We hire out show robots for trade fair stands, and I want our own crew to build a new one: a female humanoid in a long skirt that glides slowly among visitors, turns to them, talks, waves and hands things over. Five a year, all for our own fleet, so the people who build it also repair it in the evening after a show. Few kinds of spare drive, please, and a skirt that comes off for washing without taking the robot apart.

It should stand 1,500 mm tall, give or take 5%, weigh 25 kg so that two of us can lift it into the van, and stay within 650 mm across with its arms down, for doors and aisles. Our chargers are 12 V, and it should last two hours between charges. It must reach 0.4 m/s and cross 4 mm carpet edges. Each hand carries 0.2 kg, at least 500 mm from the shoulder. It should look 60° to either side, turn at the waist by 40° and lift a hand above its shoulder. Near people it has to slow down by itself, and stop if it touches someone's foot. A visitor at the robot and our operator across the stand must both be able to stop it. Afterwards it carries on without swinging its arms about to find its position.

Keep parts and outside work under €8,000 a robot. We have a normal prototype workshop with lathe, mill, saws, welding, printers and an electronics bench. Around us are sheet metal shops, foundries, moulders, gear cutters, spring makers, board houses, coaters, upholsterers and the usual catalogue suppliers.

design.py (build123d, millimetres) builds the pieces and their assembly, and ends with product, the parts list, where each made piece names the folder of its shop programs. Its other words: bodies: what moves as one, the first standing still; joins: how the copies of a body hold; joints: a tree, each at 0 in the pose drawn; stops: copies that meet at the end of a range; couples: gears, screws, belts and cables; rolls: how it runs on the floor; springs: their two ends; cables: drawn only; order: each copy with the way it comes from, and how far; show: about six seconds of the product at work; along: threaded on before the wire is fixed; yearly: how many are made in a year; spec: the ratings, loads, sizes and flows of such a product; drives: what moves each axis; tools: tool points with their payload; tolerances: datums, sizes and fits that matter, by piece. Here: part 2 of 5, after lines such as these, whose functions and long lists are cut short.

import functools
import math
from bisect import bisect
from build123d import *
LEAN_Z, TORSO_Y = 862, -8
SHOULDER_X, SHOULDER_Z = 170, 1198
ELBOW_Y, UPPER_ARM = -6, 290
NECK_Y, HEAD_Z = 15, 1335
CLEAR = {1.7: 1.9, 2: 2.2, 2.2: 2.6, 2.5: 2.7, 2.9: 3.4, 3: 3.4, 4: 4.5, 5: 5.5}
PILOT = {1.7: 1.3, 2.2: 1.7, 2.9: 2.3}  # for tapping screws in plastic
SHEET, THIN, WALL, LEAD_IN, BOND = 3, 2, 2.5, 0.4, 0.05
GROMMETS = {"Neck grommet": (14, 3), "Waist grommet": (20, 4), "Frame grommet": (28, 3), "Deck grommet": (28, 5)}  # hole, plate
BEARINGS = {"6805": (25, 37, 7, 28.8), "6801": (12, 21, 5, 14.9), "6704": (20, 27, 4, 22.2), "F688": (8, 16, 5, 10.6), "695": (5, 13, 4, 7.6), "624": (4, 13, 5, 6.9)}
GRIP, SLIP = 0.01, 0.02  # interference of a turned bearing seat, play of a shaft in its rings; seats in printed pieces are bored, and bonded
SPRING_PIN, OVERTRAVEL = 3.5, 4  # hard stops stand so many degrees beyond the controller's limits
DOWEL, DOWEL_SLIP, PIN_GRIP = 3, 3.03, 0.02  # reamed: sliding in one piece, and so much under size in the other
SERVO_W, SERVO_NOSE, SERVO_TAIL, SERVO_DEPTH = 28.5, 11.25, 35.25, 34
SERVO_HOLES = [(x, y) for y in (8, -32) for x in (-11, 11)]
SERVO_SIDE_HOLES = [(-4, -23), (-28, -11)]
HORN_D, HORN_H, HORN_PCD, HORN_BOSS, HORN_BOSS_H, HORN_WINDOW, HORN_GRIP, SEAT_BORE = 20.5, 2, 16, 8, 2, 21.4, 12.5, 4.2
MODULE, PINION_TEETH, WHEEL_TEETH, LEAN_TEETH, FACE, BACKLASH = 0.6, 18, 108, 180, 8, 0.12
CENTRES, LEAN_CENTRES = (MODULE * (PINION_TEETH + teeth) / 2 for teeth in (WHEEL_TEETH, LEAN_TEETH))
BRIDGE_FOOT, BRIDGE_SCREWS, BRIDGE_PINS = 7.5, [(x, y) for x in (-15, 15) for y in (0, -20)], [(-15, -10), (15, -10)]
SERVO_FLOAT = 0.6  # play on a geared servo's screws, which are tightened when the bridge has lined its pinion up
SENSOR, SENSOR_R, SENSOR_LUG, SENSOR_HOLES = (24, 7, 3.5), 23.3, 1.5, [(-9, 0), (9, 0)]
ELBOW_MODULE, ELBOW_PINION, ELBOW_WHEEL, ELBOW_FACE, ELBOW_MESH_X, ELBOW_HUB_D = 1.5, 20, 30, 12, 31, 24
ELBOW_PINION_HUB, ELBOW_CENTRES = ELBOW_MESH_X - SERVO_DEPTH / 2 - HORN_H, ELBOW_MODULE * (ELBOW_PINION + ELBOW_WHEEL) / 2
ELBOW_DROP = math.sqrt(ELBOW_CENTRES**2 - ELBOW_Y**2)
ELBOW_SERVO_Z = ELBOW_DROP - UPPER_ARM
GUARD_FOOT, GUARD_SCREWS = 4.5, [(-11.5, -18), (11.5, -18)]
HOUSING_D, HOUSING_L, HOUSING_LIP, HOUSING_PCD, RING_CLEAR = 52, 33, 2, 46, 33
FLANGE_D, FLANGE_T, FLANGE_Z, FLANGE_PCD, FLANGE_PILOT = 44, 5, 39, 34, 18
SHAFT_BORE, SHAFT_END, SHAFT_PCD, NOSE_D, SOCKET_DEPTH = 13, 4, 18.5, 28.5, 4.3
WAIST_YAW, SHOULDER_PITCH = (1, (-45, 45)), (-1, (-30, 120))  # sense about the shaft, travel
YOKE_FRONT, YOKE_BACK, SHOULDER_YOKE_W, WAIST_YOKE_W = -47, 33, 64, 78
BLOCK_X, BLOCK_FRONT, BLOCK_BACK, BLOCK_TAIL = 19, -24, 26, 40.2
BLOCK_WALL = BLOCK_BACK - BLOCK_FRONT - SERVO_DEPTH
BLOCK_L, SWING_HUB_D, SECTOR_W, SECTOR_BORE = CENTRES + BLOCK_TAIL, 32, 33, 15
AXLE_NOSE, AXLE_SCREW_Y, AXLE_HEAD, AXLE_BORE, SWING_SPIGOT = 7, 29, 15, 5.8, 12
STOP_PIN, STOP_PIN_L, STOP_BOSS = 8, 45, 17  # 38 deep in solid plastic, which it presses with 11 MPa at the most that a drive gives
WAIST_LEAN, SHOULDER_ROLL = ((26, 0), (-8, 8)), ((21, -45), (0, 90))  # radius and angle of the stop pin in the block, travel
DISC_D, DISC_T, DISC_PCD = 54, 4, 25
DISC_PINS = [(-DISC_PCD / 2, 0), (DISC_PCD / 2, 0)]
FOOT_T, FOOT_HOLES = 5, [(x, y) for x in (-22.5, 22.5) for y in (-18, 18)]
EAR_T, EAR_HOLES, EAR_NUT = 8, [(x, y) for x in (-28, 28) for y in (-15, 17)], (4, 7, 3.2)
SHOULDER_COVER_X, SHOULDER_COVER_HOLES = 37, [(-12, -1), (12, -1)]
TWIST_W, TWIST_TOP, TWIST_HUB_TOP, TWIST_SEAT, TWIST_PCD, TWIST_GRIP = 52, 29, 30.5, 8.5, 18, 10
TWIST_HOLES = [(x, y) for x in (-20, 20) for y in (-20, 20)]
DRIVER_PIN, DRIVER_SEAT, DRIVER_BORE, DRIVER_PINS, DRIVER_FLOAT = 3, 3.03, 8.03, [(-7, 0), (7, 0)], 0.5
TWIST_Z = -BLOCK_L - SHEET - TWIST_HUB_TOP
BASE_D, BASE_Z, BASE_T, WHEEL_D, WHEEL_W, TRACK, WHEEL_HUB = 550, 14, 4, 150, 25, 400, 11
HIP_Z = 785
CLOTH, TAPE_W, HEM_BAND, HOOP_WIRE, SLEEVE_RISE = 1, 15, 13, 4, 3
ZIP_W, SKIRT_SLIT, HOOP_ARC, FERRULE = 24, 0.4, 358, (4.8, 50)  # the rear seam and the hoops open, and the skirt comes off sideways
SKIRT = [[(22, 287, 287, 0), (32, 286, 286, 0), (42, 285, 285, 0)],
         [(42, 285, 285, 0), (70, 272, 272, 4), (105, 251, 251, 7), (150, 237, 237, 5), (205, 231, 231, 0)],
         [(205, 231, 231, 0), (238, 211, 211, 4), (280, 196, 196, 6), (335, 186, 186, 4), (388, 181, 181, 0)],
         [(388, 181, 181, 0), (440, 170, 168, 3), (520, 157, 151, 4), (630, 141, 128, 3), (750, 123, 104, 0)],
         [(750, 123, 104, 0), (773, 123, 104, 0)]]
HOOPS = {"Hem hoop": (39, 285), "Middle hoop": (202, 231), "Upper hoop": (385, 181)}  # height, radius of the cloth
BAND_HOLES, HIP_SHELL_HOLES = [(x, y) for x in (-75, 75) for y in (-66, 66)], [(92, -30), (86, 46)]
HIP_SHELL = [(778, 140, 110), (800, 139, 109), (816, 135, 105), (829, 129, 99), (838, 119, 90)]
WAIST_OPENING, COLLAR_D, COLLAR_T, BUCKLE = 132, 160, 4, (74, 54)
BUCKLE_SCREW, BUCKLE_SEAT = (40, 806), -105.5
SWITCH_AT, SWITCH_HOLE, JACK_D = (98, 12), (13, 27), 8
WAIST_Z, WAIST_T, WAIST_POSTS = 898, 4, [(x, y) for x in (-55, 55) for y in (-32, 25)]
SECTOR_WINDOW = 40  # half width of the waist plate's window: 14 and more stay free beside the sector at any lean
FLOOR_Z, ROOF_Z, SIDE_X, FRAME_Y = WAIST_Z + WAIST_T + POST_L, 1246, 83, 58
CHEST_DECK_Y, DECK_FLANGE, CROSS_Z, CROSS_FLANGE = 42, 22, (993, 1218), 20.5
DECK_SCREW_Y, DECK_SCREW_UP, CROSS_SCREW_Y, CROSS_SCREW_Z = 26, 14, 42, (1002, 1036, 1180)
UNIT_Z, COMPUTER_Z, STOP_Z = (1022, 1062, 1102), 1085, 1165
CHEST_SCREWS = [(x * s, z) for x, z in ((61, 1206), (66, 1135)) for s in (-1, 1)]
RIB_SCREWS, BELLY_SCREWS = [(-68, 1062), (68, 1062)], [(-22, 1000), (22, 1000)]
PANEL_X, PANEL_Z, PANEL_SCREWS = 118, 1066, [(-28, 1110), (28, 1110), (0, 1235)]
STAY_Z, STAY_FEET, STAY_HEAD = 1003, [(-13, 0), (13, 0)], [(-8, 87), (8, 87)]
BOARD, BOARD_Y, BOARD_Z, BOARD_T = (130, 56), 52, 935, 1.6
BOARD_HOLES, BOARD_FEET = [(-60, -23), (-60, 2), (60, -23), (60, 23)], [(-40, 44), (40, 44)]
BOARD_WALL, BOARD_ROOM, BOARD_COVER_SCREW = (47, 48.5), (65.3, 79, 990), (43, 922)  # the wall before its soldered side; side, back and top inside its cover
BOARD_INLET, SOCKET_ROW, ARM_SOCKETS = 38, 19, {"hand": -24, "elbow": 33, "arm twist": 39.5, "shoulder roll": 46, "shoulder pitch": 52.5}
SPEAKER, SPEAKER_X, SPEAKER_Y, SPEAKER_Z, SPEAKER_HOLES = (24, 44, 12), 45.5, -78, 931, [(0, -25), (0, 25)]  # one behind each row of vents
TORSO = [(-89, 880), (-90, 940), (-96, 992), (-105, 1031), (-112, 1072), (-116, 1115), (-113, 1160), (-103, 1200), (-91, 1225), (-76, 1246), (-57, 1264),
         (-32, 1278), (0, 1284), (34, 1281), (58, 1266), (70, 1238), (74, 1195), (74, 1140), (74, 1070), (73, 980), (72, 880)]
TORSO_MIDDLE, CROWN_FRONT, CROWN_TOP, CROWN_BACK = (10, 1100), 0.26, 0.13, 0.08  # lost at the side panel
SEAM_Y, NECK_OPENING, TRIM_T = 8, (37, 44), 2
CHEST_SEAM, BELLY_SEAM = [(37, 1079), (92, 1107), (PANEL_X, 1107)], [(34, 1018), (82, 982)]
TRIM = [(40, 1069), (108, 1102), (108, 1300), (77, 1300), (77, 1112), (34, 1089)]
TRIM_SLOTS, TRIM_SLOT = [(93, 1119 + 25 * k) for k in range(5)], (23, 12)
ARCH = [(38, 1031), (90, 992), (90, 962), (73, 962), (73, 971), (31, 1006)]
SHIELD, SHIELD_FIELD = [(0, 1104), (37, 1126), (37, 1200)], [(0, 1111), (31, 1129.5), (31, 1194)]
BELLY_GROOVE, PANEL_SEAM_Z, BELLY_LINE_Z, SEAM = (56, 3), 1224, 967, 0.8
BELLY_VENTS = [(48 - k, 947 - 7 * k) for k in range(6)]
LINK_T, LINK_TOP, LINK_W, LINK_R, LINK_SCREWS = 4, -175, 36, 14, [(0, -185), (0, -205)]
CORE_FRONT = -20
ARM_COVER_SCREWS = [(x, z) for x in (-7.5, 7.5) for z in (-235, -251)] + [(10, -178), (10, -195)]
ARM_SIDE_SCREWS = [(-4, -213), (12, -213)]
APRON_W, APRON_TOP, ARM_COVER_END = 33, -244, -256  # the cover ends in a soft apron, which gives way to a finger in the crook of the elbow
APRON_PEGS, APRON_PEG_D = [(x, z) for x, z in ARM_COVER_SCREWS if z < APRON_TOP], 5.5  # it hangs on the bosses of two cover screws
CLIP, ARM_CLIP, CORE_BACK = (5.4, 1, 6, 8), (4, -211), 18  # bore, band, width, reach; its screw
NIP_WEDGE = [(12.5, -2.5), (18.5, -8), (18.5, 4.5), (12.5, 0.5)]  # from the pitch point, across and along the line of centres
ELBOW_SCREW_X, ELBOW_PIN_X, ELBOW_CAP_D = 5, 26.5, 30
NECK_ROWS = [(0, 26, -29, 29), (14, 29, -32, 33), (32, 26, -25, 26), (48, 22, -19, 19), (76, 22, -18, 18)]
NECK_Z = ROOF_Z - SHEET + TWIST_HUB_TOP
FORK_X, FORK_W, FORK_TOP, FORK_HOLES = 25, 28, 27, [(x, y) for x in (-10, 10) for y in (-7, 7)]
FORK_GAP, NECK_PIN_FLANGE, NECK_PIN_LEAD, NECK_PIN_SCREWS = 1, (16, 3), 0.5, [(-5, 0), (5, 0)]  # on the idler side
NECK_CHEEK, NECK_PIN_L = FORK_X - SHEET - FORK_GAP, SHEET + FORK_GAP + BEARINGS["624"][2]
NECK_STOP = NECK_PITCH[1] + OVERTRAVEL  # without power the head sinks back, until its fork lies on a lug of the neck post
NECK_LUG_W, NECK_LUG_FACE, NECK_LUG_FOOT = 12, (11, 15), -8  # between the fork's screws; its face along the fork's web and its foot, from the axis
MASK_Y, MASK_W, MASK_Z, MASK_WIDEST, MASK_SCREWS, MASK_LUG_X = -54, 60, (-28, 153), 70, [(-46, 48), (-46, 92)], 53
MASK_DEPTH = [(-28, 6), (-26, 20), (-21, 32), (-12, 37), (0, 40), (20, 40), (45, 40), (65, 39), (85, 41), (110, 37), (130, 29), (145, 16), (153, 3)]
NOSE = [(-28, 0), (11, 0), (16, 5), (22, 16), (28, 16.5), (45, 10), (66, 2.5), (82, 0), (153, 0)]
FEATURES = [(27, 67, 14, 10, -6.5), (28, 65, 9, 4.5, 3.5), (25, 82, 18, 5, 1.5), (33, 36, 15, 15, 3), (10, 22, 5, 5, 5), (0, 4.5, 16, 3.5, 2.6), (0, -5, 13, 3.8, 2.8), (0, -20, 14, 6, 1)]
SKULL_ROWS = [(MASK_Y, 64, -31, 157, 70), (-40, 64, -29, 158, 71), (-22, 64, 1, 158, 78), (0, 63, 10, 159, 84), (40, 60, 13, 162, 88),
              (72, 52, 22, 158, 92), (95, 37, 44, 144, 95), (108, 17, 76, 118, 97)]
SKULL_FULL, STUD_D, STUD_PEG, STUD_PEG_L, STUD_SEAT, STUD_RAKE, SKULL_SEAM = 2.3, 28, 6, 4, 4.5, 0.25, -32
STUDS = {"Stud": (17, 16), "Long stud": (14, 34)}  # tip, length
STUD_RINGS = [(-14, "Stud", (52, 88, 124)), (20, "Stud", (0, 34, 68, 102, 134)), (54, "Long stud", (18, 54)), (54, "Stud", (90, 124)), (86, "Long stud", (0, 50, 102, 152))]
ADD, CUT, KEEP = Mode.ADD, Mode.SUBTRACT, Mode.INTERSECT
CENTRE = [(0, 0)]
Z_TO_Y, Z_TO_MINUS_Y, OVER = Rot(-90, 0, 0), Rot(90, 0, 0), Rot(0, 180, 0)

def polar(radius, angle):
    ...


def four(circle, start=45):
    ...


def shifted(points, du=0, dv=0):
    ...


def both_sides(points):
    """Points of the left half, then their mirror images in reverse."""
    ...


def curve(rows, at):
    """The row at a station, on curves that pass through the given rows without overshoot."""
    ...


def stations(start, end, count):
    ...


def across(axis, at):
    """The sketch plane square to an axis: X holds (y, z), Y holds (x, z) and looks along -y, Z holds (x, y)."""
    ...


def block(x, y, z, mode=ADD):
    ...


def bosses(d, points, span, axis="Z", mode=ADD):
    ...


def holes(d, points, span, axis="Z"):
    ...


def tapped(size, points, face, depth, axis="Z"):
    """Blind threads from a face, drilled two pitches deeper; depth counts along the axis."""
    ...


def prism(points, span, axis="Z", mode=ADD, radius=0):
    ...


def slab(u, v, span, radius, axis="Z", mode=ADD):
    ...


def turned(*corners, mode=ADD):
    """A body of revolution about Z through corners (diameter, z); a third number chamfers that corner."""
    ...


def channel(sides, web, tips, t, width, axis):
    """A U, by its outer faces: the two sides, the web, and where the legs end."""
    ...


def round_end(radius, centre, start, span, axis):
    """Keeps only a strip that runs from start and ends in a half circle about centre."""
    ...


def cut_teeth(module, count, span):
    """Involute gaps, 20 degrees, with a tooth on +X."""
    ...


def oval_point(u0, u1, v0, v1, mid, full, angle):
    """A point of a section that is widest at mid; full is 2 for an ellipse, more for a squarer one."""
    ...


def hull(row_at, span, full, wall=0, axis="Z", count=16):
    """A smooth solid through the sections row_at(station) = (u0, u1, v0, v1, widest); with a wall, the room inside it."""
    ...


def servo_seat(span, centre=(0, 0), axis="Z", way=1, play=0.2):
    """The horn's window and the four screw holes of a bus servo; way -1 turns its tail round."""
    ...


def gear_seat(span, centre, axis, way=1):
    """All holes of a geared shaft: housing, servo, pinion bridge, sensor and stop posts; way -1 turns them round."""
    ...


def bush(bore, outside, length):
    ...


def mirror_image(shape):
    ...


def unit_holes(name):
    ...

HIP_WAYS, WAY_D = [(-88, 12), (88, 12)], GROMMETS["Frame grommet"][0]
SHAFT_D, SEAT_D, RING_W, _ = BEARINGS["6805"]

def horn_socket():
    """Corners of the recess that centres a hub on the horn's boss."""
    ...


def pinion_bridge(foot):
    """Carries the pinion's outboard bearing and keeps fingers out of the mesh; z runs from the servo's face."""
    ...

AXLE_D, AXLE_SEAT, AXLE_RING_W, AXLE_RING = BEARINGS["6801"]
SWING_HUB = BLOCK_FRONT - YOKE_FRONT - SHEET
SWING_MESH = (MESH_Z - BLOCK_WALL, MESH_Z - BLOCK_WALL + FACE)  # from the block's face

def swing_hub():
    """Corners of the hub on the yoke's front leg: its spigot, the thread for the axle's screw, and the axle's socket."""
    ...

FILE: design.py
def sector_blank():
    with BuildPart() as part:
        bosses(MODULE * (LEAN_TEETH + 2), CENTRE, SWING_MESH)
        round_end(SECTOR_W / 2, 0, -LEAN_CENTRES, SWING_MESH, "Z")
        holes(SECTOR_BORE, CENTRE, SWING_MESH)
        holes(3, four(DISC_PCD), SWING_MESH)
        holes(SPRING_PIN, DISC_PINS, SWING_MESH)
    return part.part


def make_lean_sector():
    """The waist's wheel: seventeen teeth are enough between its stops."""
    with BuildPart() as part:
        add(sector_blank())
        cut_teeth(MODULE, LEAN_TEETH, SWING_MESH)
    return part.part


def make_sector_hub():
    with BuildPart() as part:
        turned((SECTOR_BORE - 0.05, 0, 0.3), (SECTOR_BORE - 0.05, SWING_MESH[1]), *swing_hub())
        holes(SPRING_PIN, DISC_PINS, (SWING_MESH[1], SWING_HUB))
        holes(CLEAR[3], four(DISC_PCD), (SWING_MESH[1], SWING_HUB))
    return part.part


def make_short_bridge():
    return pinion_bridge(BLOCK_WALL)


def make_swing_axle():
    """Slides in from behind. Its screw clamps rings and spacer to the wheel, and its head floats in the yoke's back leg."""
    tip, end = BLOCK_FRONT - AXLE_NOSE, YOKE_BACK + 1
    with BuildPart() as part:
        turned((AXLE_BORE, tip), (AXLE_D - SLIP, tip, 1), (AXLE_D - SLIP, BLOCK_BACK), (AXLE_HEAD - 0.05, BLOCK_BACK, 0.3), (AXLE_HEAD - 0.05, end, LEAD_IN),
               (9, end), (9, AXLE_SCREW_Y), (AXLE_BORE, AXLE_SCREW_Y))
    return part.part


def make_axle_spacer():
    return bush(AXLE_D + 0.1, AXLE_RING, BLOCK_BACK - BLOCK_FRONT - 2 * AXLE_RING_W)


DOWEL_DEPTH, STOP_PIN_DEPTH = 10, STOP_PIN_L + 1 - (YOKE_BACK - BLOCK_BACK)


def swing_block(centres, stops):
    depth, half = (BLOCK_FRONT, BLOCK_BACK), SERVO_W / 2 + 0.3
    block((-BLOCK_X, BLOCK_X), depth, (-centres - BLOCK_TAIL, 0))
    bosses(2 * BLOCK_X, CENTRE, depth, "Y")
    bosses(STOP_BOSS, stops, depth, "Y")
    block((-half, half), (BLOCK_FRONT + BLOCK_WALL, BLOCK_BACK), (-centres - SERVO_TAIL - 0.3, -centres + SERVO_NOSE + 0.3), CUT)
    servo_seat((BLOCK_FRONT, 0), (0, -centres), "Y", play=SERVO_FLOAT)
    holes(PILOT[2.9], shifted(BRIDGE_SCREWS, 0, -centres), (BLOCK_FRONT, BLOCK_FRONT + 11), "Y")
    holes(DOWEL - PIN_GRIP, shifted(BRIDGE_PINS, 0, -centres), (BLOCK_FRONT, BLOCK_FRONT + DOWEL_DEPTH), "Y")
    holes(STOP_PIN - PIN_GRIP, stops, (BLOCK_BACK - STOP_PIN_DEPTH, BLOCK_BACK), "Y")
    holes(AXLE_D + 4, CENTRE, depth, "Y")
    holes(AXLE_SEAT + 2 * BOND, CENTRE, (BLOCK_FRONT, BLOCK_FRONT + AXLE_RING_W), "Y")
    holes(AXLE_SEAT + 2 * BOND, CENTRE, (BLOCK_BACK - AXLE_RING_W, BLOCK_BACK), "Y")


def make_shoulder_block():
    with BuildPart() as part:
        block((-TWIST_W / 2, TWIST_W / 2), (BLOCK_FRONT, BLOCK_BACK), (-BLOCK_L, FOOT_T - BLOCK_L))
        swing_block(CENTRES, both_sides([polar(*SHOULDER_ROLL[0])]))  # the stop pin of a left or a right arm
        holes(PILOT[1.7], shifted(SENSOR_HOLES, 0, -SENSOR_R), (BLOCK_FRONT, BLOCK_FRONT + 5), "Y")
        holes(CLEAR[3], FOOT_HOLES, (-BLOCK_L, FOOT_T - BLOCK_L))
        holes(TWIST_PCD + 7, CENTRE, (-BLOCK_L, 2 - BLOCK_L))  # over the hub's screws
        for side in (-1, 1):
            holes(PILOT[2.9], SHOULDER_COVER_HOLES, (side * BLOCK_X, side * (BLOCK_X - 9)), "X")
    return part.part


def make_waist_block():
    seat, (radius, _) = LEAN_Z - WAIST_Z, WAIST_LEAN[0]
    with BuildPart() as part:
        block((-35, 35), (BLOCK_FRONT, BLOCK_BACK), (seat, seat + EAR_T))
        prism([(0, -16), (radius, -STOP_BOSS / 2), (radius, STOP_BOSS / 2), (0, 16)], (BLOCK_FRONT, BLOCK_BACK), "Y")  # for the stop pin
        swing_block(LEAN_CENTRES, [polar(*WAIST_LEAN[0])])
        holes(CLEAR[4], EAR_HOLES, (seat, seat + EAR_T))
    return part.part


# ======== Twist unit: z runs up from the servo's face

def make_twist_housing():
    half, height, seat = TWIST_W / 2, (SHEET, TWIST_TOP), SEAT_D + 2 * BOND
    with BuildPart() as part:
        slab((-half, half), (-half, half), height, 4)
        turned((0, SHEET), (seat + 1, SHEET), (seat, SHEET + 0.5), (seat, TWIST_SEAT + RING_W), (RING_CLEAR, TWIST_SEAT + RING_W), (RING_CLEAR, TWIST_TOP - RING_W),
               (seat, TWIST_TOP - RING_W), (seat, TWIST_TOP - 0.5), (seat + 1, TWIST_TOP), (0, TWIST_TOP), mode=CUT)
        holes(CLEAR[3], TWIST_HOLES, height)
        holes(6.4, TWIST_HOLES, (SHEET + TWIST_GRIP, TWIST_TOP))
    return part.part


def make_twist_hub():
    """Its bearings alone hold it along the axis: it slides on the driver's pins."""
    foot = HORN_H + SHEET + DRIVER_FLOAT
    with BuildPart() as part:
        turned((0, foot), (NOSE_D, foot, LEAD_IN), (NOSE_D, TWIST_SEAT), (SHAFT_D - SLIP, TWIST_SEAT), (SHAFT_D - SLIP, TWIST_HUB_TOP, 0.5), (0, TWIST_HUB_TOP))
        holes(DRIVER_SEAT, DRIVER_PINS, (foot, TWIST_HUB_TOP))
        holes(CLEAR[4], four(HORN_PCD), (foot, foot + 2.5))  # over the driver's screws
        with Locations(*[(x, y, foot + 2.5) for x, y in four(HORN_PCD)]):
            Cone(CLEAR[4] / 2, 0, 0.3 * CLEAR[4], align=(Align.CENTER, Align.CENTER, Align.MIN), mode=CUT)
        tapped(3, four(TWIST_PCD), TWIST_HUB_TOP, -8)
    return part.part


def make_twist_driver():
    with BuildPart() as part:
        bosses(HORN_D, CENTRE, (0, SHEET))
        holes(DRIVER_BORE, CENTRE, (0, SHEET))
        holes(CLEAR[2], four(HORN_PCD), (0, SHEET))
        holes(DRIVER_PIN - PIN_GRIP, DRIVER_PINS, (0, SHEET))
    return part.part


def make_twist_spacer():
    return bush(SHAFT_D + 0.1, NOSE_D, TWIST_TOP - TWIST_SEAT - 2 * RING_W)


def make_twist_ring():
    with BuildPart() as part:
        turned((SHAFT_D + 0.1, 0), (NOSE_D, 0), (NOSE_D, TWIST_HUB_TOP - TWIST_TOP), (SHAFT_D + 0.1, TWIST_HUB_TOP - TWIST_TOP))
    return part.part


def make_twist_top_plate():
    half = TWIST_W / 2
    with BuildPart() as part:
        slab((-half, half), (-half, half), (0, SHEET), 4)
        holes(CLEAR[3], four(TWIST_PCD), (0, SHEET))
        holes(3, FOOT_HOLES, (0, SHEET))
    return part.part


def make_twist_servo_plate():
    half = TWIST_W / 2
    with BuildPart() as part:
        prism(both_sides([(half, half), (half, -half), (16, -SERVO_TAIL - 2)]), (0, SHEET), radius=4)
        servo_seat((0, SHEET))
        holes(CLEAR[3], TWIST_HOLES, (0, SHEET))
    return part.part


# ======== Upper arm and elbow, from the shoulder's axis

def make_arm_core():
    half, top, gap, end = SERVO_DEPTH / 2, TWIST_W / 2 - 1, SERVO_W / 2 + 0.3, ELBOW_SERVO_Z + SERVO_TAIL + 0.5
    with BuildPart() as part:
        prism(both_sides([(top, TWIST_Z), (top, TWIST_Z - 14), (20, TWIST_Z - 34), (half, LINK_TOP + 12), (half, -257)]), (-top, top), "Y")
        prism([(-top, TWIST_Z), (-top, TWIST_Z - 14), (CORE_FRONT, TWIST_Z - 40), (CORE_FRONT, -257), (-gap, -257), (-gap, end), (CORE_BACK, end), (CORE_BACK, LINK_TOP), (top, TWIST_Z - 14), (top, TWIST_Z)],
              (-top, top), "X", KEEP)
        block((-gap, gap), (-30, 30), (TWIST_Z - SERVO_DEPTH - 3, TWIST_Z), CUT)
        block((-13, 13), (7, 30), (ARM_CLIP[1] + 6, TWIST_Z), CUT)  # cable way
        block((-half, half), (CORE_FRONT, CORE_FRONT + THIN), (-257, APRON_TOP), CUT)
        bosses(APRON_PEG_D, APRON_PEGS, (CORE_FRONT, CORE_FRONT + THIN), "Y")
        holes(PILOT[2.2], both_sides([ARM_CLIP]), (CORE_BACK - 9, CORE_BACK), "Y")
        holes(PILOT[2.9], TWIST_HOLES, (TWIST_Z - 12, TWIST_Z))
        holes(PILOT[2.9], LINK_SCREWS, (-half, half), "X")
        holes(PILOT[2.2], ARM_COVER_SCREWS + both_sides(ARM_COVER_SCREWS[-2:])[2:], (CORE_FRONT, CORE_FRONT + 7), "Y")
    return part.part


LINK_SEAT = BEARINGS["F688"][1] + 0.03  # reamed; the F688 bearing is set with retaining compound, up to its flange


def make_elbow_link():
    span, half = (-LINK_T / 2, LINK_T / 2), LINK_W / 2
    with BuildPart() as part:
        with BuildSketch(across("X", span[0])):
            with BuildLine():
                front, back = (ELBOW_Y - LINK_R, -UPPER_ARM), (ELBOW_Y + LINK_R, -UPPER_ARM)
                FilletPolyline(front, (-half, -268), (-half, LINK_TOP), (half, LINK_TOP), (half, -266), back, radius=5)
                ThreePointArc(front, (ELBOW_Y, -UPPER_ARM - LINK_R), back)
            make_face()
        extrude(amount=LINK_T)
        servo_seat(span, (0, ELBOW_SERVO_Z), "X", -1)
        holes(CLEAR[2.9], LINK_SCREWS, span, "X")
        holes(3, [*ARM_SIDE_SCREWS, *((u, ELBOW_SERVO_Z - v) for u, v in GUARD_SCREWS)], span, "X")
        holes(LINK_SEAT, [(ELBOW_Y, -UPPER_ARM)], span, "X")
    return part.part


ELBOW_D, ELBOW_OUT = BEARINGS["F688"][0], SERVO_DEPTH / 2 + LINK_T


def make_elbow_shaft():
    """z points to the inner side. It ends 0.3 short of the cap, which so clamps the inner rings."""
    start, end = -ELBOW_OUT - 1.7, ELBOW_MESH_X + ELBOW_FACE - 1
    with BuildPart() as part:
        turned((0, start), (ELBOW_D, start, LEAD_IN), (ELBOW_D, end, LEAD_IN), (0, end))
        tapped(4, CENTRE, start, 9)
        holes(3, [(0, -ELBOW_SCREW_X), (0, ELBOW_SCREW_X)], (-ELBOW_D, ELBOW_D), "X")
        holes(SPRING_PIN, [(0, ELBOW_PIN_X)], (-ELBOW_D, ELBOW_D), "X")
    return part.part


def make_elbow_wheel():
    tip, nose, end = ELBOW_MODULE * (ELBOW_WHEEL + 2), BEARINGS["F688"][3], ELBOW_MESH_X + ELBOW_FACE
    with BuildPart() as part:
        turned((ELBOW_D + 0.03, ELBOW_OUT), (nose, ELBOW_OUT), (nose, ELBOW_OUT + 1), (ELBOW_HUB_D, ELBOW_OUT + 1, 0.5), (ELBOW_HUB_D, ELBOW_MESH_X), (tip, ELBOW_MESH_X), (tip, end),
               (ELBOW_D + 0.03, end, LEAD_IN))
        holes(SPRING_PIN, [(0, ELBOW_PIN_X)], (-ELBOW_HUB_D, ELBOW_HUB_D), "X")
        cut_teeth(ELBOW_MODULE, ELBOW_WHEEL, (ELBOW_MESH_X, end))
    return part.part


def make_elbow_pinion():
    tip, start, (bore, _, _, ring) = ELBOW_MODULE * (ELBOW_PINION + 2), ELBOW_PINION_HUB, BEARINGS["6704"]
    with BuildPart() as part:
        turned(*horn_socket(), (bore - SLIP, 0, LEAD_IN), (bore - SLIP, start - 0.5), (ring, start - 0.5), (ring, start), (tip, start), (tip, start + ELBOW_FACE), (0, start + ELBOW_FACE))
        holes(CLEAR[2], four(HORN_PCD, 0), (0, HORN_GRIP))
        holes(SEAT_BORE, four(HORN_PCD, 0), (HORN_GRIP, start + ELBOW_FACE))
        cut_teeth(ELBOW_MODULE, ELBOW_PINION, (start, start + ELBOW_FACE))
    return part.part


def make_elbow_cap():
    nose = BEARINGS["F688"][3]
    with BuildPart() as part:
        turned((CLEAR[4], 2), (ELBOW_D + 0.05, 2), (ELBOW_D + 0.05, 0), (nose, 0), (nose, 1), (ELBOW_CAP_D, 1), (ELBOW_CAP_D, 5, 1), (CLEAR[4], 5))
    return part.part


GUARD_TOP = ELBOW_MESH_X - ELBOW_OUT - 0.5


def make_elbow_guard_left():
    """Holds the bearing behind the pinion's teeth."""
    _, outside, width, _ = BEARINGS["6704"]
    height, share = ELBOW_MESH_X + ELBOW_FACE - ELBOW_OUT, ELBOW_PINION / (ELBOW_PINION + ELBOW_WHEEL)
    mesh = Pos(share * ELBOW_Y, share * ELBOW_DROP) * Rot(0, 0, math.degrees(math.asin(-ELBOW_Y / ELBOW_CENTRES)))
    with BuildPart() as wedges:
        slab((-19, 19), (-16, 8), (0, THIN), 3)
        for side in (-1, 1):
            prism([(side * x, y) for x, y in NIP_WEDGE], (0, height), radius=1)
    with BuildPart() as part:
        add(mesh * wedges.part)
        slab((-15.5, 15.5), (GUARD_SCREWS[0][1] - 4, 0), (0, GUARD_FOOT), 3)
        bosses(outside + 6, CENTRE, (0, GUARD_TOP))
        holes(outside - 3, CENTRE, (0, GUARD_TOP))
        holes(outside + 2 * BOND, CENTRE, (GUARD_TOP - width, GUARD_TOP))
        holes(4.9, SERVO_HOLES[:2], (0, 1.6))  # the heads of these screws locate it
        holes(CLEAR[3], GUARD_SCREWS, (0, GUARD_FOOT))
    return part.part


def make_elbow_guard_right():
    return mirror_image(make_elbow_guard_left())


# ======== Torso frame, in the torso's own place

INNER_X = SIDE_X - SHEET
WAIST_WAY, FLOOR_WAY, ROOF_WAY = (-46, 5), (-38, -16), (-40, -8)


def make_waist_plate():
    span = (WAIST_Z, WAIST_Z + WAIST_T)
    with BuildPart() as part:
        prism(both_sides([(48, -76), (80, -52), (80, 56), (60, 78)]), span, radius=8)
        window = [(BLOCK_X + 1, BLOCK_BACK + 1), (BLOCK_X + 1, BLOCK_FRONT - 1), (SECTOR_WINDOW, BLOCK_FRONT - 1), (SECTOR_WINDOW, -45)]  # for the block, its bridge and the sector's swing
        prism(shifted(both_sides(window), 0, -TORSO_Y), span, mode=CUT, radius=1)
        holes(CLEAR[4], shifted(EAR_HOLES, 0, -TORSO_Y), span)
        holes(CLEAR[5], WAIST_POSTS, span)
        holes(3, BOARD_FEET, span)
        holes(GROMMETS["Waist grommet"][0], [WAIST_WAY], span)
        slab((BOARD_INLET - 11, BOARD_INLET + 11), (BOARD_Y, BOARD_Y + 13), span, 3, mode=CUT)
    return part.part


def chest_deck(web, tips):
    channel((-INNER_X, INNER_X), web, tips, SHEET, (-CHEST_DECK_Y, CHEST_DECK_Y), "Y")
    holes(3, [(side * DECK_SCREW_Y, web + math.copysign(DECK_SCREW_UP, tips - web)) for side in (-1, 1)], (-INNER_X, INNER_X), "X")


def make_chest_floor():
    with BuildPart() as part:
        chest_deck(FLOOR_Z, FLOOR_Z + DECK_FLANGE)
        holes(CLEAR[5], WAIST_POSTS, (FLOOR_Z, FLOOR_Z + SHEET))
        holes(WAY_D, [FLOOR_WAY], (FLOOR_Z, FLOOR_Z + SHEET))
    return part.part


def make_chest_roof():
    span = (ROOF_Z - SHEET, ROOF_Z)
    with BuildPart() as part:
        chest_deck(ROOF_Z, ROOF_Z - DECK_FLANGE)
        servo_seat(span, (0, NECK_Y))
        holes(3, shifted(TWIST_HOLES, 0, NECK_Y), span)
        holes(GROMMETS["Neck grommet"][0], [ROOF_WAY], span)
        holes(3.2, PANEL_SCREWS[-1:], (-INNER_X, INNER_X), "X")
    return part.part


SIDE_SCREWS = both_sides([*((CROSS_SCREW_Y, z) for z in CROSS_SCREW_Z), (DECK_SCREW_Y, FLOOR_Z + DECK_SCREW_UP), (DECK_SCREW_Y, ROOF_Z - DECK_SCREW_UP)])
SIDE_WAY = (0, 1088)


def make_side_plate():
    """x runs fore and aft, y up, z outward."""
    span = (-SHEET, 0)
    with BuildPart() as part:
        prism(both_sides([(FRAME_Y + 2, FLOOR_Z), (FRAME_Y + 2, CROSS_Z[1]), (CHEST_DECK_Y, ROOF_Z)]), span, radius=5)
        gear_seat(span, (0, SHOULDER_Z), SHOULDER_PITCH)
        holes(CLEAR[3], SIDE_SCREWS, span)
        holes(3, PANEL_SCREWS + shifted(STAY_FEET, 0, STAY_Z), span)
        holes(WAY_D, [SIDE_WAY], span)
    return part.part

def make_cross_plate():
    """Front and back wall of the chest frame."""
    span = (-FRAME_Y, SHEET - FRAME_Y)
    with BuildPart() as part:
        channel((-INNER_X, INNER_X), -FRAME_Y, CROSS_FLANGE - FRAME_Y, SHEET, CROSS_Z, "Z")
        holes(3, [(-CROSS_SCREW_Y, z) for z in CROSS_SCREW_Z], (-INNER_X, INNER_X), "X")
        holes(3, CHEST_SCREWS + RIB_SCREWS + BELLY_SCREWS + shifted(unit_holes("Computer"), 0, COMPUTER_Z), span, "Y")
        for z in UNIT_Z:
            holes(3, shifted(unit_holes("Amplifier"), 0, z), span, "Y")
        holes(56, [(0, STOP_Z)], span, "Y")
    return part.part


def make_board_frame():
    """Clear, like the cover, so that the green board shows."""
    foot, y, half, top = WAIST_Z + WAIST_T, BOARD_FEET[0][1], BOARD[0] / 2, BOARD_Z + BOARD[1] / 2
    seats = [(x, BOARD_Z - down) for x, down in BOARD_HOLES]
    with BuildPart() as part:
        block((-BOARD[0] / 2, BOARD[0] / 2), (y - 5, y + 5), (foot, foot + 4))
        for x, _ in BOARD_HOLES[::2]:
            block((x - 5, x + 5), (y - 5, y + 3), (foot, BOARD_Z + BOARD[1] / 2))
        block((-half, half), BOARD_WALL, (foot, top + 2))
        block((-half, half), (BOARD_WALL[0], BOARD_Y), (top + 0.5, top + 2))
        bosses(7, seats, (y, BOARD_Y), "Y")
        for side in (-1, 1):
            holes(PILOT[2.9], [BOARD_COVER_SCREW], (side * half, side * (half - 8.5)), "X")
        holes(PILOT[2.9], seats, (y - 5, BOARD_Y), "Y")
        holes(CLEAR[3], BOARD_FEET, (foot, foot + 4))
    return part.part


def make_board_cover():
    """Shuts in fuses, plugs and inlet, from the waist plate up to the chest's back wall."""
    (side, back, top), foot, (y, z) = BOARD_ROOM, WAIST_Z + WAIST_T, BOARD_COVER_SCREW
    with BuildPart() as part:
        block((-side - THIN, side + THIN), (BOARD_WALL[0], back + THIN), (foot, top + THIN))
        chamfer(part.edges().filter_by(Axis.Z).group_by(Axis.Y)[-1], 1.2)
        block((-side, side), (0, back), (foot + THIN, top), CUT)
        block((-side, side), (0, BOARD_Y - 2.5), (foot, top + THIN), CUT)
        block((BOARD_INLET - 11, BOARD_INLET + 11), (0, BOARD_Y + 13), (foot, foot + THIN), CUT)
        block((-30, 30), (FRAME_Y, FRAME_Y + SHEET), (top, BELLY_SCREWS[0][1] + 6))
        holes(CLEAR[3], BELLY_SCREWS, (FRAME_Y, FRAME_Y + SHEET), "Y")
        for way in (-1, 1):
            slab((y - 5, y + 9), (z - 5, z + 5), (way * (side - 0.3), way * (side + THIN)), 2, "X")
            block((way * (side - 1), way * side), (BOARD_Y - 3, back), (z - 5, z + 5), CUT)
        holes(CLEAR[2.9], [BOARD_COVER_SCREW], (-side - THIN, side + THIN), "X")
    return part.part


def make_servo_hub_board():
    with BuildPart() as part:
        block((-BOARD[0] / 2, BOARD[0] / 2), (-BOARD[1] / 2, BOARD[1] / 2), (0, BOARD_T))
        holes(3.2, BOARD_HOLES, (0, BOARD_T))
    return part.part


def make_head_fork():
    with BuildPart() as part:
        channel((-FORK_X, FORK_X), FORK_TOP, -FORK_W / 2 - 1, SHEET, (-FORK_W / 2, FORK_W / 2), "Y")
        round_end(FORK_W / 2, 0, FORK_TOP + 1, (-FORK_X - 1, FORK_X + 1), "X")
        holes(CLEAR[2], four(HORN_PCD, 0)[:3], (0, FORK_X), "X")
        holes(HORN_BOSS + 0.2, CENTRE, (0, FORK_X), "X")
        block((0, FORK_X), (-HORN_BOSS / 2 - 0.1, HORN_BOSS / 2 + 0.1), (-FORK_W, 0), CUT)  # drops over the horn's boss
        holes(BEARINGS["624"][0], CENTRE, (-FORK_X, 0), "X")
        chamfer(part.edges(Select.LAST).filter_by(GeomType.CIRCLE).sort_by(Axis.X)[0], NECK_PIN_LEAD)  # clears the radius under the pin's flange
        holes(2, NECK_PIN_SCREWS, (-FORK_X, 0), "X")
        holes(CLEAR[2.9], FORK_HOLES, (FORK_TOP - SHEET, FORK_TOP))
    return part.part


def make_neck_pin():
    """z = 0 is the fork's outer face. It slides through the fork's reamed hole into the idler bearing, where it floats, greased; two M2 screws hold its flange."""
    (flange, thick), journal = NECK_PIN_FLANGE, BEARINGS["624"][0] - SLIP
    with BuildPart() as part:
        turned((0, -thick), (flange, -thick, LEAD_IN), (flange, 0, LEAD_IN), (journal, 0), (journal, NECK_PIN_L, NECK_PIN_LEAD), (0, NECK_PIN_L))
        holes(CLEAR[2], NECK_PIN_SCREWS, (-thick, 0))
    return part.part


# ======== Skirt and hips

def skirt_panels(z, a, b, sag):
    """The eight arcs of a section, from seam to seam."""
    rim = [Vector((a - sag * (k % 2)) * math.cos(k * math.pi / 8), (b - sag * (k % 2)) * math.sin(k * math.pi / 8), z) for k in range(17)]
    return [Edge.make_three_point_arc(*rim[k:k + 3]) for k in range(0, 16, 2)]


def skirt_tier(rows, out):
    """One tier between two hoops, filled, standing out from the inside of the cloth by out."""
    wires = []
    for z in stations(rows[0][0], rows[-1][0], 4 * len(rows) - 3):
        a, b, sag = curve(rows, z)
        wires.append(Wire(skirt_panels(z, a + out, b + out, sag)))
    return Solid.make_loft(wires)


@functools.cache
def skirt_form(out=0):
    tiers = [skirt_tier(rows, out) for rows in SKIRT]
    return tiers[0].fuse(*tiers[1:])


def rear_slit():
    block((-SKIRT_SLIT / 2, SKIRT_SLIT / 2), (0, BASE_D), (0, HIP_Z), CUT)


def make_skirt():
    with BuildPart() as part:
        add(skirt_form(CLOTH))
        add(skirt_form(), mode=CUT)
        rear_slit()
    return part.part


def stripe_turn():
    """Turns the skirt so that a diagonal seam lies on +X."""
    return Rot(0, 0, -45)


def seam_tape(turn, width):
    with BuildPart() as part:
        add(turn * skirt_form(2 * CLOTH))
        block((50, BASE_D), (-width / 2, width / 2), (SKIRT[0][0][0] + HEM_BAND, SKIRT[-1][-1][0] - 1), KEEP)
        add(turn * skirt_form(CLOTH), mode=CUT)
    return part.part


@functools.cache
def make_stripe_left():
    """Black tape along a diagonal seam."""
    return seam_tape(stripe_turn(), TAPE_W)


def make_zip():
    return seam_tape(Rot(0, 0, -90), ZIP_W)


def make_stripe_right():
    return mirror_image(make_stripe_left())


def make_hem_band():
    z = SKIRT[0][0][0]
    low, high = (2 * (curve(SKIRT[0], at)[0] + CLOTH) for at in (z, z + HEM_BAND))
    with BuildPart() as part:
        turned((low, z), (low + 2 * CLOTH, z), (high + 2 * CLOTH, z + HEM_BAND), (high, z + HEM_BAND))
        rear_slit()
    return part.part


def hoop_radius(name):
    return HOOPS[name][1] - CLOTH - HOOP_WIRE / 2


def hoop_arc(name, d, arc, start, mode=ADD):
    with BuildSketch(Plane.XZ.rotated((0, 0, start))) as section:
        with Locations((hoop_radius(name), 0)):
            Circle(d / 2)
    revolve(section.sketch, Axis.Z, arc, mode=mode)


def hoop(name):
    with BuildPart() as part:
        hoop_arc(name, HOOP_WIRE, HOOP_ARC, 0)
    return part.part


def make_ferrule(name):
    """Crimped on one end of a hoop; the other end is pushed in, and the closed zip keeps it there."""
    arc = math.degrees(FERRULE[1] / hoop_radius(name))
    with BuildPart() as part:
        for d, mode in ((FERRULE[0], ADD), (HOOP_WIRE, CUT)):
            hoop_arc(name, d, arc, (HOOP_ARC - 360 - arc) / 2, mode)
    return part.part


def make_hem_hoop():
    return hoop("Hem hoop")


def make_middle_hoop():
    return hoop("Middle hoop")


def make_upper_hoop():
    return hoop("Upper hoop")


def sleeve_form(name, out, rise=0):
    """The room of a hoop in its sleeve, with the seam above it."""
    with BuildPart() as part:
        with BuildSketch(Plane.XZ):
            with Locations((hoop_radius(name), HOOPS[name][0])):
                Circle(HOOP_WIRE / 2 + out)
                with Locations(((HOOP_WIRE - CLOTH) / 2, (SLEEVE_RISE + rise) / 2)):
                    Rectangle(CLOTH + 2 * out, SLEEVE_RISE + rise)
        revolve(axis=Axis.Z)
    return part.part


def sleeve(name):
    """Tape folded round a hoop and sewn in with the skirt."""
    with BuildPart() as part:
        add(sleeve_form(name, CLOTH))
        add(sleeve_form(name, 0, 1), mode=CUT)
        rear_slit()
    return part.part


def make_hem_sleeve():
    return sleeve("Hem hoop")


def make_middle_sleeve():
    return sleeve("Middle hoop")


def make_upper_sleeve():
    return sleeve("Upper hoop")


def make_hip_band():
    """The black ring under the hip plate that carries the skirt on hook-and-loop tape."""
    z, a, b, _ = SKIRT[-1][0]
    with BuildPart() as part:
        add(skirt_tier([(z, a, b, 0), (HIP_Z, a, b, 0)], -BOND))
        add(skirt_tier([(z - 1, a, b, 0), (HIP_Z - SHEET, a, b, 0)], -WALL), mode=CUT)
        add(skirt_tier([(z, a, b, 0), (HIP_Z + 1, a, b, 0)], -22), mode=CUT)
        bosses(9, BAND_HOLES, (HIP_Z - 9, HIP_Z))
        holes(PILOT[2.9], BAND_HOLES, (HIP_Z - 9, HIP_Z))
        holes(12, both_sides(HIP_SHELL_HOLES), (HIP_Z - SHEET, HIP_Z))  # for the screws' tips
        holes(WAY_D + 3, HIP_WAYS, (HIP_Z - SHEET, HIP_Z))
    return part.part


@functools.cache
def hip_form(wall=0):
    def row(z):
        a, b = curve(HIP_SHELL, z)
        return -a, a, -b, b, 0

    return hull(row, (HIP_SHELL[0][0] - (wall > 0), HIP_SHELL[-1][0] - max(wall, 0)), 2, wall, count=11)


@functools.cache
def hip_shell():
    """The left half. With the buckle off, each half lifts and slides out sideways."""
    low, top, seat = HIP_SHELL[0][0], HIP_SHELL[-1][0], HIP_Z + SHEET
    with BuildPart() as part:
        add(hip_form())
        with BuildPart(mode=CUT):
            add(hip_form(WALL))
            holes(7, [BUCKLE_SCREW], (BUCKLE_SEAT - 10, BUCKLE_SEAT + 11), "Y")
        block((-200, 0.1), (-200, 200), (low - 1, top + 1), CUT)
        holes(WAIST_OPENING, CENTRE, (low, top + 1))
        bosses(12, HIP_SHELL_HOLES, (seat, top - 1))
        holes(7.5, HIP_SHELL_HOLES, (seat + SHEET, top + 1))
        holes(CLEAR[3], HIP_SHELL_HOLES, (seat, top))
        holes(PILOT[2.2], [BUCKLE_SCREW], (BUCKLE_SEAT, BUCKLE_SEAT + 11), "Y")
    return part.part


def make_hip_shell_left():
    top = HIP_SHELL[-1][0]
    with BuildPart() as part:
        add(hip_shell())
        holes(JACK_D + 0.4, [SWITCH_AT], (top - 5, top + 1))
    return part.part


def make_hip_shell_right():
    top, (x, y), (w, l) = HIP_SHELL[-1][0], SWITCH_AT, SWITCH_HOLE
    with BuildPart() as part:
        add(mirror_image(hip_shell()))
        block((-x - w / 2, -x + w / 2), (y - l / 2, y + l / 2), (top - 5, top + 1), CUT)
    return part.part


def make_buckle():
    """The black half-round on the front of the hips, with its sunk triangle."""
    top, (w, h) = HIP_SHELL[-1][0], BUCKLE
    with BuildPart() as part:
        with BuildSketch(across("Y", -50)):
            with Locations((0, top - 0.5)):
                Ellipse(w, h)
            with Locations((0, top - 0.5 + h)):
                Rectangle(3 * w, 2 * h, mode=CUT)
        extrude(amount=80)
        add(hip_form(-4), mode=KEEP)
        with BuildPart(mode=CUT):
            prism([(-48, top + 1), (0, top - 38), (48, top + 1)], (-130, -50), "Y", radius=0)
            add(hip_form(-2), mode=CUT)
        add(hip_form(-BOND), mode=CUT)
        holes(CLEAR[2.2], both_sides([BUCKLE_SCREW]), (-130, -90), "Y")
        holes(4.6, both_sides([BUCKLE_SCREW]), (-130, BUCKLE_SEAT), "Y")
    return part.part


def make_waist_collar():
    """A half ring on each hip shell."""
    with BuildPart() as part:
        bosses(COLLAR_D, CENTRE, (0, COLLAR_T))
        block((-COLLAR_D, 0.1), (-COLLAR_D, COLLAR_D), (0, COLLAR_T), CUT)
        holes(WAIST_OPENING, CENTRE, (0, COLLAR_T))
    return part.part


# ======== Torso shells

def torso_section(x, out):
    """The skin's outline (y, z) at x, standing out from it by out."""
    (y0, z0), loss = TORSO_MIDDLE, (x / PANEL_X) ** 2
    points = [Vector(y0 + (y - y0) * (1 - loss * (CROWN_FRONT if y < y0 else CROWN_BACK)), z - max(z - z0, 0) * loss * CROWN_TOP) for y, z in TORSO]
    normals = [Vector(-1, 0), *((b - a).normalized().cross(Vector(0, 0, -1)) for a, b in zip(points, points[2:])), Vector(1, 0)]
    return [p + n * out * math.hypot(1, 0.5 * x / PANEL_X) for p, n in zip(points, normals)]


def torso_wire(x, out):
    points = [Vector(x, p.X, p.Y) for p in torso_section(x, out)]
    run = [0]
    for a, b in zip(TORSO, TORSO[1:]):
        run.append(run[-1] + math.dist(a, b))
    return Wire([Edge.make_spline(points, parameters=run), Edge.make_line(points[-1], points[0])])


@functools.cache
def torso_form(out=0):
    return Solid.make_loft([torso_wire(x, out) for x in stations(-126, 126, 7)])


def torso_plane(x, z):
    """The plane that touches the front of the skin there."""
    def point(u, v):
        return Vector(u, curve([(p.Y, p.X) for p in torso_section(u, 0)[:12]], v)[0], v)

    along = point(x + 1, z) - point(x - 1, z)
    return Plane(point(x, z), x_dir=along, z_dir=along.cross(point(x, z + 1) - point(x, z - 1)))


STOP_FRONT_AT = torso_plane(0, STOP_Z).offset(0.5).location  # the seat of the front stop button, square to the skin


def torso_shell(outline, depth, screws):
    """The part of the skin inside an outline seen from the front, with hollow bosses that reach the cross plate."""
    way = math.copysign(1, depth[0] + depth[1])
    with BuildPart() as part:
        prism(outline, depth, "Y")
        add(torso_form(), mode=KEEP)
        with BuildPart(mode=CUT):
            add(torso_form(-WALL))
            holes(10, screws, (way * FRAME_Y, way * 140), "Y")
        holes(6.4, screws, (way * (FRAME_Y + SHEET), way * 140), "Y")
        holes(CLEAR[3], screws, (way * (FRAME_Y - 1), way * 140), "Y")
    return part.part


def neck_opening():
    with BuildSketch(across("Z", ROOF_Z)) as opening:
        with Locations((0, SEAM_Y)):
            Ellipse(*NECK_OPENING)
    extrude(opening.sketch, 60, mode=CUT)


def skin_seam(z, half, depth=SEAM):
    """A fine groove across the front."""
    with BuildPart(mode=Mode.PRIVATE) as groove:
        block((-half, half), (-140, -30), (z, z + SEAM))
        add(torso_form(-depth), mode=CUT)
    add(groove.part, mode=CUT)


def make_chest_shell():
    with BuildPart() as part:
        add(torso_shell(both_sides([*CHEST_SEAM, (PANEL_X, 1300)]), (-140, SEAM_Y), CHEST_SCREWS))
        skin_seam(PANEL_SEAM_Z, PANEL_X + 1)
        with BuildPart():  # carry a blow on the front stop button to the frame
            bosses(10, both_sides([(35, STOP_Z)]), (-FRAME_Y, -120), "Y")
            add(torso_form(-1), mode=KEEP)
        with Locations(STOP_FRONT_AT):
            bosses(36, CENTRE, (-5, 0))
            holes(22.3, CENTRE, (-6, 1))
        neck_opening()
    return part.part


def make_rib_plate():
    outline = [*BELLY_SEAM, (90, 982), (91, 1048), (PANEL_X, PANEL_Z), *shifted(CHEST_SEAM[::-1], 0, -0.3)]
    return torso_shell(both_sides(outline), (-140, -30), RIB_SCREWS)


def make_belly_plate():
    outline, (width, height, _) = [*shifted(BELLY_SEAM, 0, -0.3), (74, 966), (52, 892)], SPEAKER
    screws = both_sides(shifted(SPEAKER_HOLES, SPEAKER_X, SPEAKER_Z))
    with BuildPart() as part:
        add(torso_shell(both_sides(outline), (-140, -30), BELLY_SCREWS))
        skin_seam(BELLY_LINE_Z, 70, SEAM / 2)
        with BuildSketch(across("Y", -70)):
            with Locations(*both_sides(BELLY_VENTS)):
                SlotOverall(14, 3)
        extrude(amount=30, mode=CUT)
        with BuildPart(mode=CUT):
            with BuildSketch(across("Y", -70)):
                with Locations((0, BELLY_SCREWS[0][1])):
                    SlotOverall(*BELLY_GROOVE)
            extrude(amount=40)
            add(torso_form(-1), mode=CUT)
        with BuildPart():  # rims on which the speakers seal, and their bosses
            with BuildSketch(across("Y", SPEAKER_Y)):
                with Locations(*both_sides([(SPEAKER_X, SPEAKER_Z)])):
                    RectangleRounded(width, height, 3)
                    RectangleRounded(width - 2 * THIN, height - 2 * THIN, 1, mode=CUT)
            extrude(amount=20)
            bosses(7, screws, (SPEAKER_Y, -100), "Y")
            add(torso_form(-2), mode=KEEP)
        holes(PILOT[2.2], screws, (SPEAKER_Y, SPEAKER_Y - 5.5), "Y")
    return part.part


def make_back_cover():
    """Carries the rear stop button."""
    outline = both_sides([(91, 1048), (PANEL_X, PANEL_Z), (PANEL_X, 1300)])
    with BuildPart() as part:
        add(torso_shell(outline, (SEAM_Y + 0.3, 140), CHEST_SCREWS))
        neck_opening()
        bosses(36, [(0, STOP_Z)], (70, 75), "Y")
        bosses(10, both_sides([(35, STOP_Z)]), (FRAME_Y, 72), "Y")  # carry a blow on the button to the frame
        holes(22.3, [(0, STOP_Z)], (60, 80), "Y")  # IEC 60947-5-1 mounting hole
    return part.part


def overlay(outline, thickness, back):
    """A piece bonded on the skin."""
    with BuildPart() as part:
        prism(outline, (-140, back), "Y")
        add(torso_form(thickness), mode=KEEP)
        add(torso_form(BOND), mode=CUT)
    return part.part


def make_chest_trim():
    with BuildPart() as part:
        add(overlay(TRIM + [(-x, z) for x, z in TRIM[::-1]], TRIM_T, SEAM_Y))
        with BuildSketch(*[torso_plane(x, z) for x, z in both_sides(TRIM_SLOTS)]):
            RectangleRounded(*TRIM_SLOT, 1.5)
        extrude(amount=6, both=True, mode=CUT)
    return part.part


def make_belly_arch():
    return overlay(both_sides(ARCH), TRIM_T, -30)


def make_shield():
    with BuildPart() as part:
        add(overlay(both_sides(SHIELD), 2 * TRIM_T, -30))
        with BuildPart(mode=CUT):  # the field inside its rim
            prism(both_sides(SHIELD_FIELD), (-140, -30), "Y")
            add(torso_form(TRIM_T), mode=CUT)
        with Locations(STOP_FRONT_AT):
            holes(38, CENTRE, (-10, 10))  # round the stop button's seat
    return part.part


@functools.cache
def make_side_panel_left():
    x, out = PANEL_X + 0.1, PANEL_X + WALL
    with BuildPart() as part:
        extrude(Face(torso_wire(x, 0)), out - x, dir=(1, 0, 0))
        block((100, 140), (-140, 140), (800, PANEL_Z), CUT)
        prism([(out, PANEL_Z), (out, PANEL_Z + 3), (x, PANEL_Z + 3), (SIDE_X + 1, 1049), (SIDE_X + 1, 1046)], (-70, 62), "Y")
        holes(FLANGE_D + 4, [(0, SHOULDER_Z)], (x - 1, out), "X")
        holes(7, both_sides([(CROSS_SCREW_Y, CROSS_SCREW_Z[-1])]), (x - 1, out), "X")  # to the cross plates' screws
        with BuildSketch(across("X", x - 1)):  # vent
            SlotArc(Edge.make_three_point_arc(*[Vector(*polar(48, a)) + Vector(0, SHOULDER_Z) for a in (58, 78, 98)]), 6)
        extrude(amount=WALL + 1, mode=CUT)
        block((out - SEAM, out), (-140, YOKE_FRONT), (PANEL_SEAM_Z, PANEL_SEAM_Z + SEAM), CUT)  # seam in front of the shoulder
        bosses(10, PANEL_SCREWS, (SIDE_X, x), "X")
        holes(6.4, PANEL_SCREWS, (SIDE_X + SHEET, out), "X")
        holes(CLEAR[3], PANEL_SCREWS, (SIDE_X, out), "X")
        bosses(8, shifted(STAY_HEAD, 0, STAY_Z), (x - 6, x), "X")
        holes(PILOT[2.9], shifted(STAY_HEAD, 0, STAY_Z), (x - 6, out), "X")
    return part.part


def make_side_panel_right():
    return mirror_image(make_side_panel_left())


def make_side_stay():
    """The round boss and strut that prop the side panel; z points away from the side plate."""
    panel = PANEL_X + WALL - SIDE_X
    with BuildPart() as part:
        turned((0, 0), (44, 0), (44, 14), (50, 18), (50, 27, 2), (0, 27))
        prism([(8, 22), (26, 22), (56, panel), (78, panel), (78, panel + 7), (54, panel + 7), (22, 32), (8, 32)], (-5, 5), "X")
        slab((-14, 14), (70, 94), (panel, panel + 3), 3)
        bosses(16, [(0, 10)], (22, 34))
        holes(9, [(0, 10)], (30, 34))
        holes(6.4, STAY_FEET, (SHEET, 40))
        holes(CLEAR[3], STAY_FEET + STAY_HEAD, (0, 50))
    return part.part


# ======== Head

def neck_row(z):
    a, front, back = curve(NECK_ROWS, z)
    return -a, a, front, back, 0


NECK_AXIS = HEAD_Z - NECK_Z
NECK_SERVO_X = FORK_X - SHEET - HORN_H
NECK_SCREWS = [(NECK_SERVO_X + depth, NECK_AXIS + up) for up, depth in SERVO_SIDE_HOLES]


def make_neck_post():
    """Holds the pitch servo, which slides in from the left, and the fork's idler bearing."""
    cheek, pocket, floor = NECK_CHEEK, SERVO_W / 2, NECK_AXIS - SERVO_TAIL - 0.3
    heel, toe = shifted([polar(along, -NECK_STOP) for along in NECK_LUG_FACE], *polar(FORK_TOP - SHEET, 90 - NECK_STOP))
    with BuildPart() as part:
        add(hull(neck_row, (0, NECK_ROWS[-1][0]), 2.6))
        for side in (-1, 1):
            block((side * cheek, side * 40), (-40, 40), (NECK_AXIS - FORK_W / 2 - 3, 90), CUT)
            prism([(side * 9, 77), (side * 22, 77), (side * 22, 64)], (-30, 30), "X", CUT)
        prism(shifted([(pocket, NECK_LUG_FOOT), toe, heel, (pocket, heel[1])], 0, NECK_AXIS), (-NECK_LUG_W / 2, NECK_LUG_W / 2), "X")
        block((NECK_SERVO_X - SERVO_DEPTH - 0.3, 40), (-pocket, pocket), (floor, 90), CUT)
        holes(BEARINGS["624"][1] + 2 * BOND, [(0, NECK_AXIS)], (-cheek, -cheek + BEARINGS["624"][2]), "X")
        holes(10, [(0, NECK_AXIS)], (-cheek, 0), "X")
        block((13.5, 40), (-40, 40), (floor + 10, 90), CUT)
        block((-40, -8), (-40, -7), (floor + 16, floor + 23), CUT)  # the servo's lead
        holes(CLEAR[2.5], NECK_SCREWS, (-40, 40), "Y")
        for side in (-1, 1):
            holes(5.4, NECK_SCREWS, (side * (pocket + 2.5), side * 40), "Y")
        holes(6.4, four(TWIST_PCD), (SHEET, floor))
        holes(CLEAR[3], four(TWIST_PCD), (0, floor))
    return part.part


def skull_row(y):
    a, low, high, mid = curve(SKULL_ROWS, y)
    return -a, a, low, high, mid


def skull_point(y, angle):
    x, z = oval_point(*skull_row(y), SKULL_FULL, 90 - angle)
    return Vector(x, y, z)


def stud_seats():
    """(piece, place) of every stud: square to the skull, but raked back."""
    seats = [("Long stud", Pos(0, SKULL_ROWS[-1][0] + 2, SKULL_ROWS[-1][-1]) * Z_TO_Y)]
    for y, piece, angles in STUD_RINGS:
        for angle in sorted({side * a for a in angles for side in (-1, 1)}):
            normal = (skull_point(y, angle + 1) - skull_point(y, angle - 1)).cross(skull_point(y + 1, angle) - skull_point(y - 1, angle)).normalized()
            way = (normal + Vector(0, STUD_RAKE, 0)).normalized()
            seats.append((piece, Plane(skull_point(y, angle) + way * STUD_SEAT, z_dir=way).location))
    return seats


@functools.cache
def skull_form():
    front, back = SKULL_ROWS[0][0], SKULL_ROWS[-1][0]
    seats = [at for _, at in stud_seats()]
    with BuildPart() as part:
        add(hull(skull_row, (front, back), SKULL_FULL, axis="Y", count=20))
        with Locations(*seats):
            Cone(STUD_D / 2 + 2.5, STUD_D / 2, 16, align=(Align.CENTER, Align.CENTER, Align.MAX))
        with BuildPart(mode=CUT):
            add(hull(skull_row, (front - 1, back - 8), SKULL_FULL, 3, "Y", 20))
            block((-80, 80), (-FORK_W / 2, FORK_W / 2), (FORK_TOP, FORK_TOP + 8), CUT)  # the bridge on the fork
            for side in (-1, 1):
                for y, z in MASK_SCREWS:
                    block((side * (MASK_LUG_X + 0.1), side * 80), (MASK_Y, y + 6), (z - 6, z + 6), CUT)
        slab((-FORK_X - 3, FORK_X + 3), (MASK_Y + WALL, 36), (-50, FORK_TOP), 6, mode=CUT)
        with Locations(*seats):
            Cylinder(STUD_PEG / 2 + 0.15, 2 * STUD_PEG_L + 0.6, mode=CUT)
        holes(PILOT[2.9], FORK_HOLES, (FORK_TOP, FORK_TOP + 8))
    return part.part


def make_skull():
    with BuildPart() as part:
        add(skull_form())
        block((-90, 90), (-70, SKULL_SEAM), (-50, 180), CUT)
    return part.part


def make_head_ring():
    """The front of the skull, which carries the mask. A piece of its own for the printer"""
    with BuildPart() as part:
        add(skull_form())
        block((-90, 90), (SKULL_SEAM - BOND, 130), (-50, 180), CUT)
        holes(CLEAR[2.2], MASK_SCREWS, (-80, 80), "X")
        for side in (-1, 1):
            holes(5, MASK_SCREWS, (side * (MASK_LUG_X + 4), side * 80), "X")
    return part.part


def stud(name):
    tip, length = STUDS[name]
    with BuildPart() as part:
        with BuildSketch(Plane.XZ):
            with BuildLine():
                Polyline((tip / 2, length), (0, length), (0, -STUD_PEG_L), (STUD_PEG / 2 - LEAD_IN, -STUD_PEG_L), (STUD_PEG / 2, LEAD_IN - STUD_PEG_L), (STUD_PEG / 2, 0), (STUD_D / 2, 0))
                Line((STUD_D / 2, 0), (tip / 2, length))
            make_face()
        revolve(axis=Axis.Z)
        fillet(part.edges().filter_by(GeomType.CIRCLE).sort_by(Axis.Z)[-1], 3.5)
    return part.part


def make_stud():
    return stud("Stud")


def make_long_stud():
    return stud("Long stud")


def face_form(wall):
    """The face, filled, and running on behind its rim; with a wall, the room inside it."""
    low, high = MASK_Z[0] + wall, MASK_Z[1] - wall
    shares = [0, 0.05, 0.1, 0.16, 0.23, 0.31, 0.4, 0.5, 0.6, 0.7, 0.79, 0.87, 0.93, 0.975, 1]
    wires = []
    for t in stations(0, 1, 64):
        rise = 0.002 + 0.996 * (t - 0.09 * math.sin(2 * math.pi * t))  # closer rows at chin and brow
        z, level = low + (high - low) * rise, MASK_Z[0] + (MASK_Z[1] - MASK_Z[0]) * rise
        reach = (z - MASK_WIDEST) / ((high if z > MASK_WIDEST else low) - MASK_WIDEST)
        half = (MASK_W - wall) * (1 - reach**SKULL_FULL) ** (1 / SKULL_FULL)
        depth, nose = max(curve(MASK_DEPTH, level)[0] - 1.2 * wall, 0.5), curve(NOSE, z)[0]
        side = []
        for share in shares:
            x = half * share
            relief = nose * math.exp(-((x / (7.5 - wall)) ** 2)) + sum(
                h * math.exp(-(((x - way * fx) / sx) ** 2) - ((z - fz) / sz) ** 2) for fx, fz, sx, sz, h in FEATURES for way in (-1, 1))
            side.append((x, MASK_Y + 2 - (depth + relief + 2) * (1 - share**2.1) ** 0.6))
        points = [Vector(x, y, z) for x, y in [*((-x, y) for x, y in side[:0:-1]), *side]]
        behind = [Vector(way * half, MASK_Y + 4 + wall, z) for way in (1, -1)]
        wires.append(Wire([Edge.make_spline(points, parameters=list(range(len(points)))), *Wire.make_polygon([points[-1], *behind, points[0]], close=False).edges()]))
    return Solid.make_loft(wires)
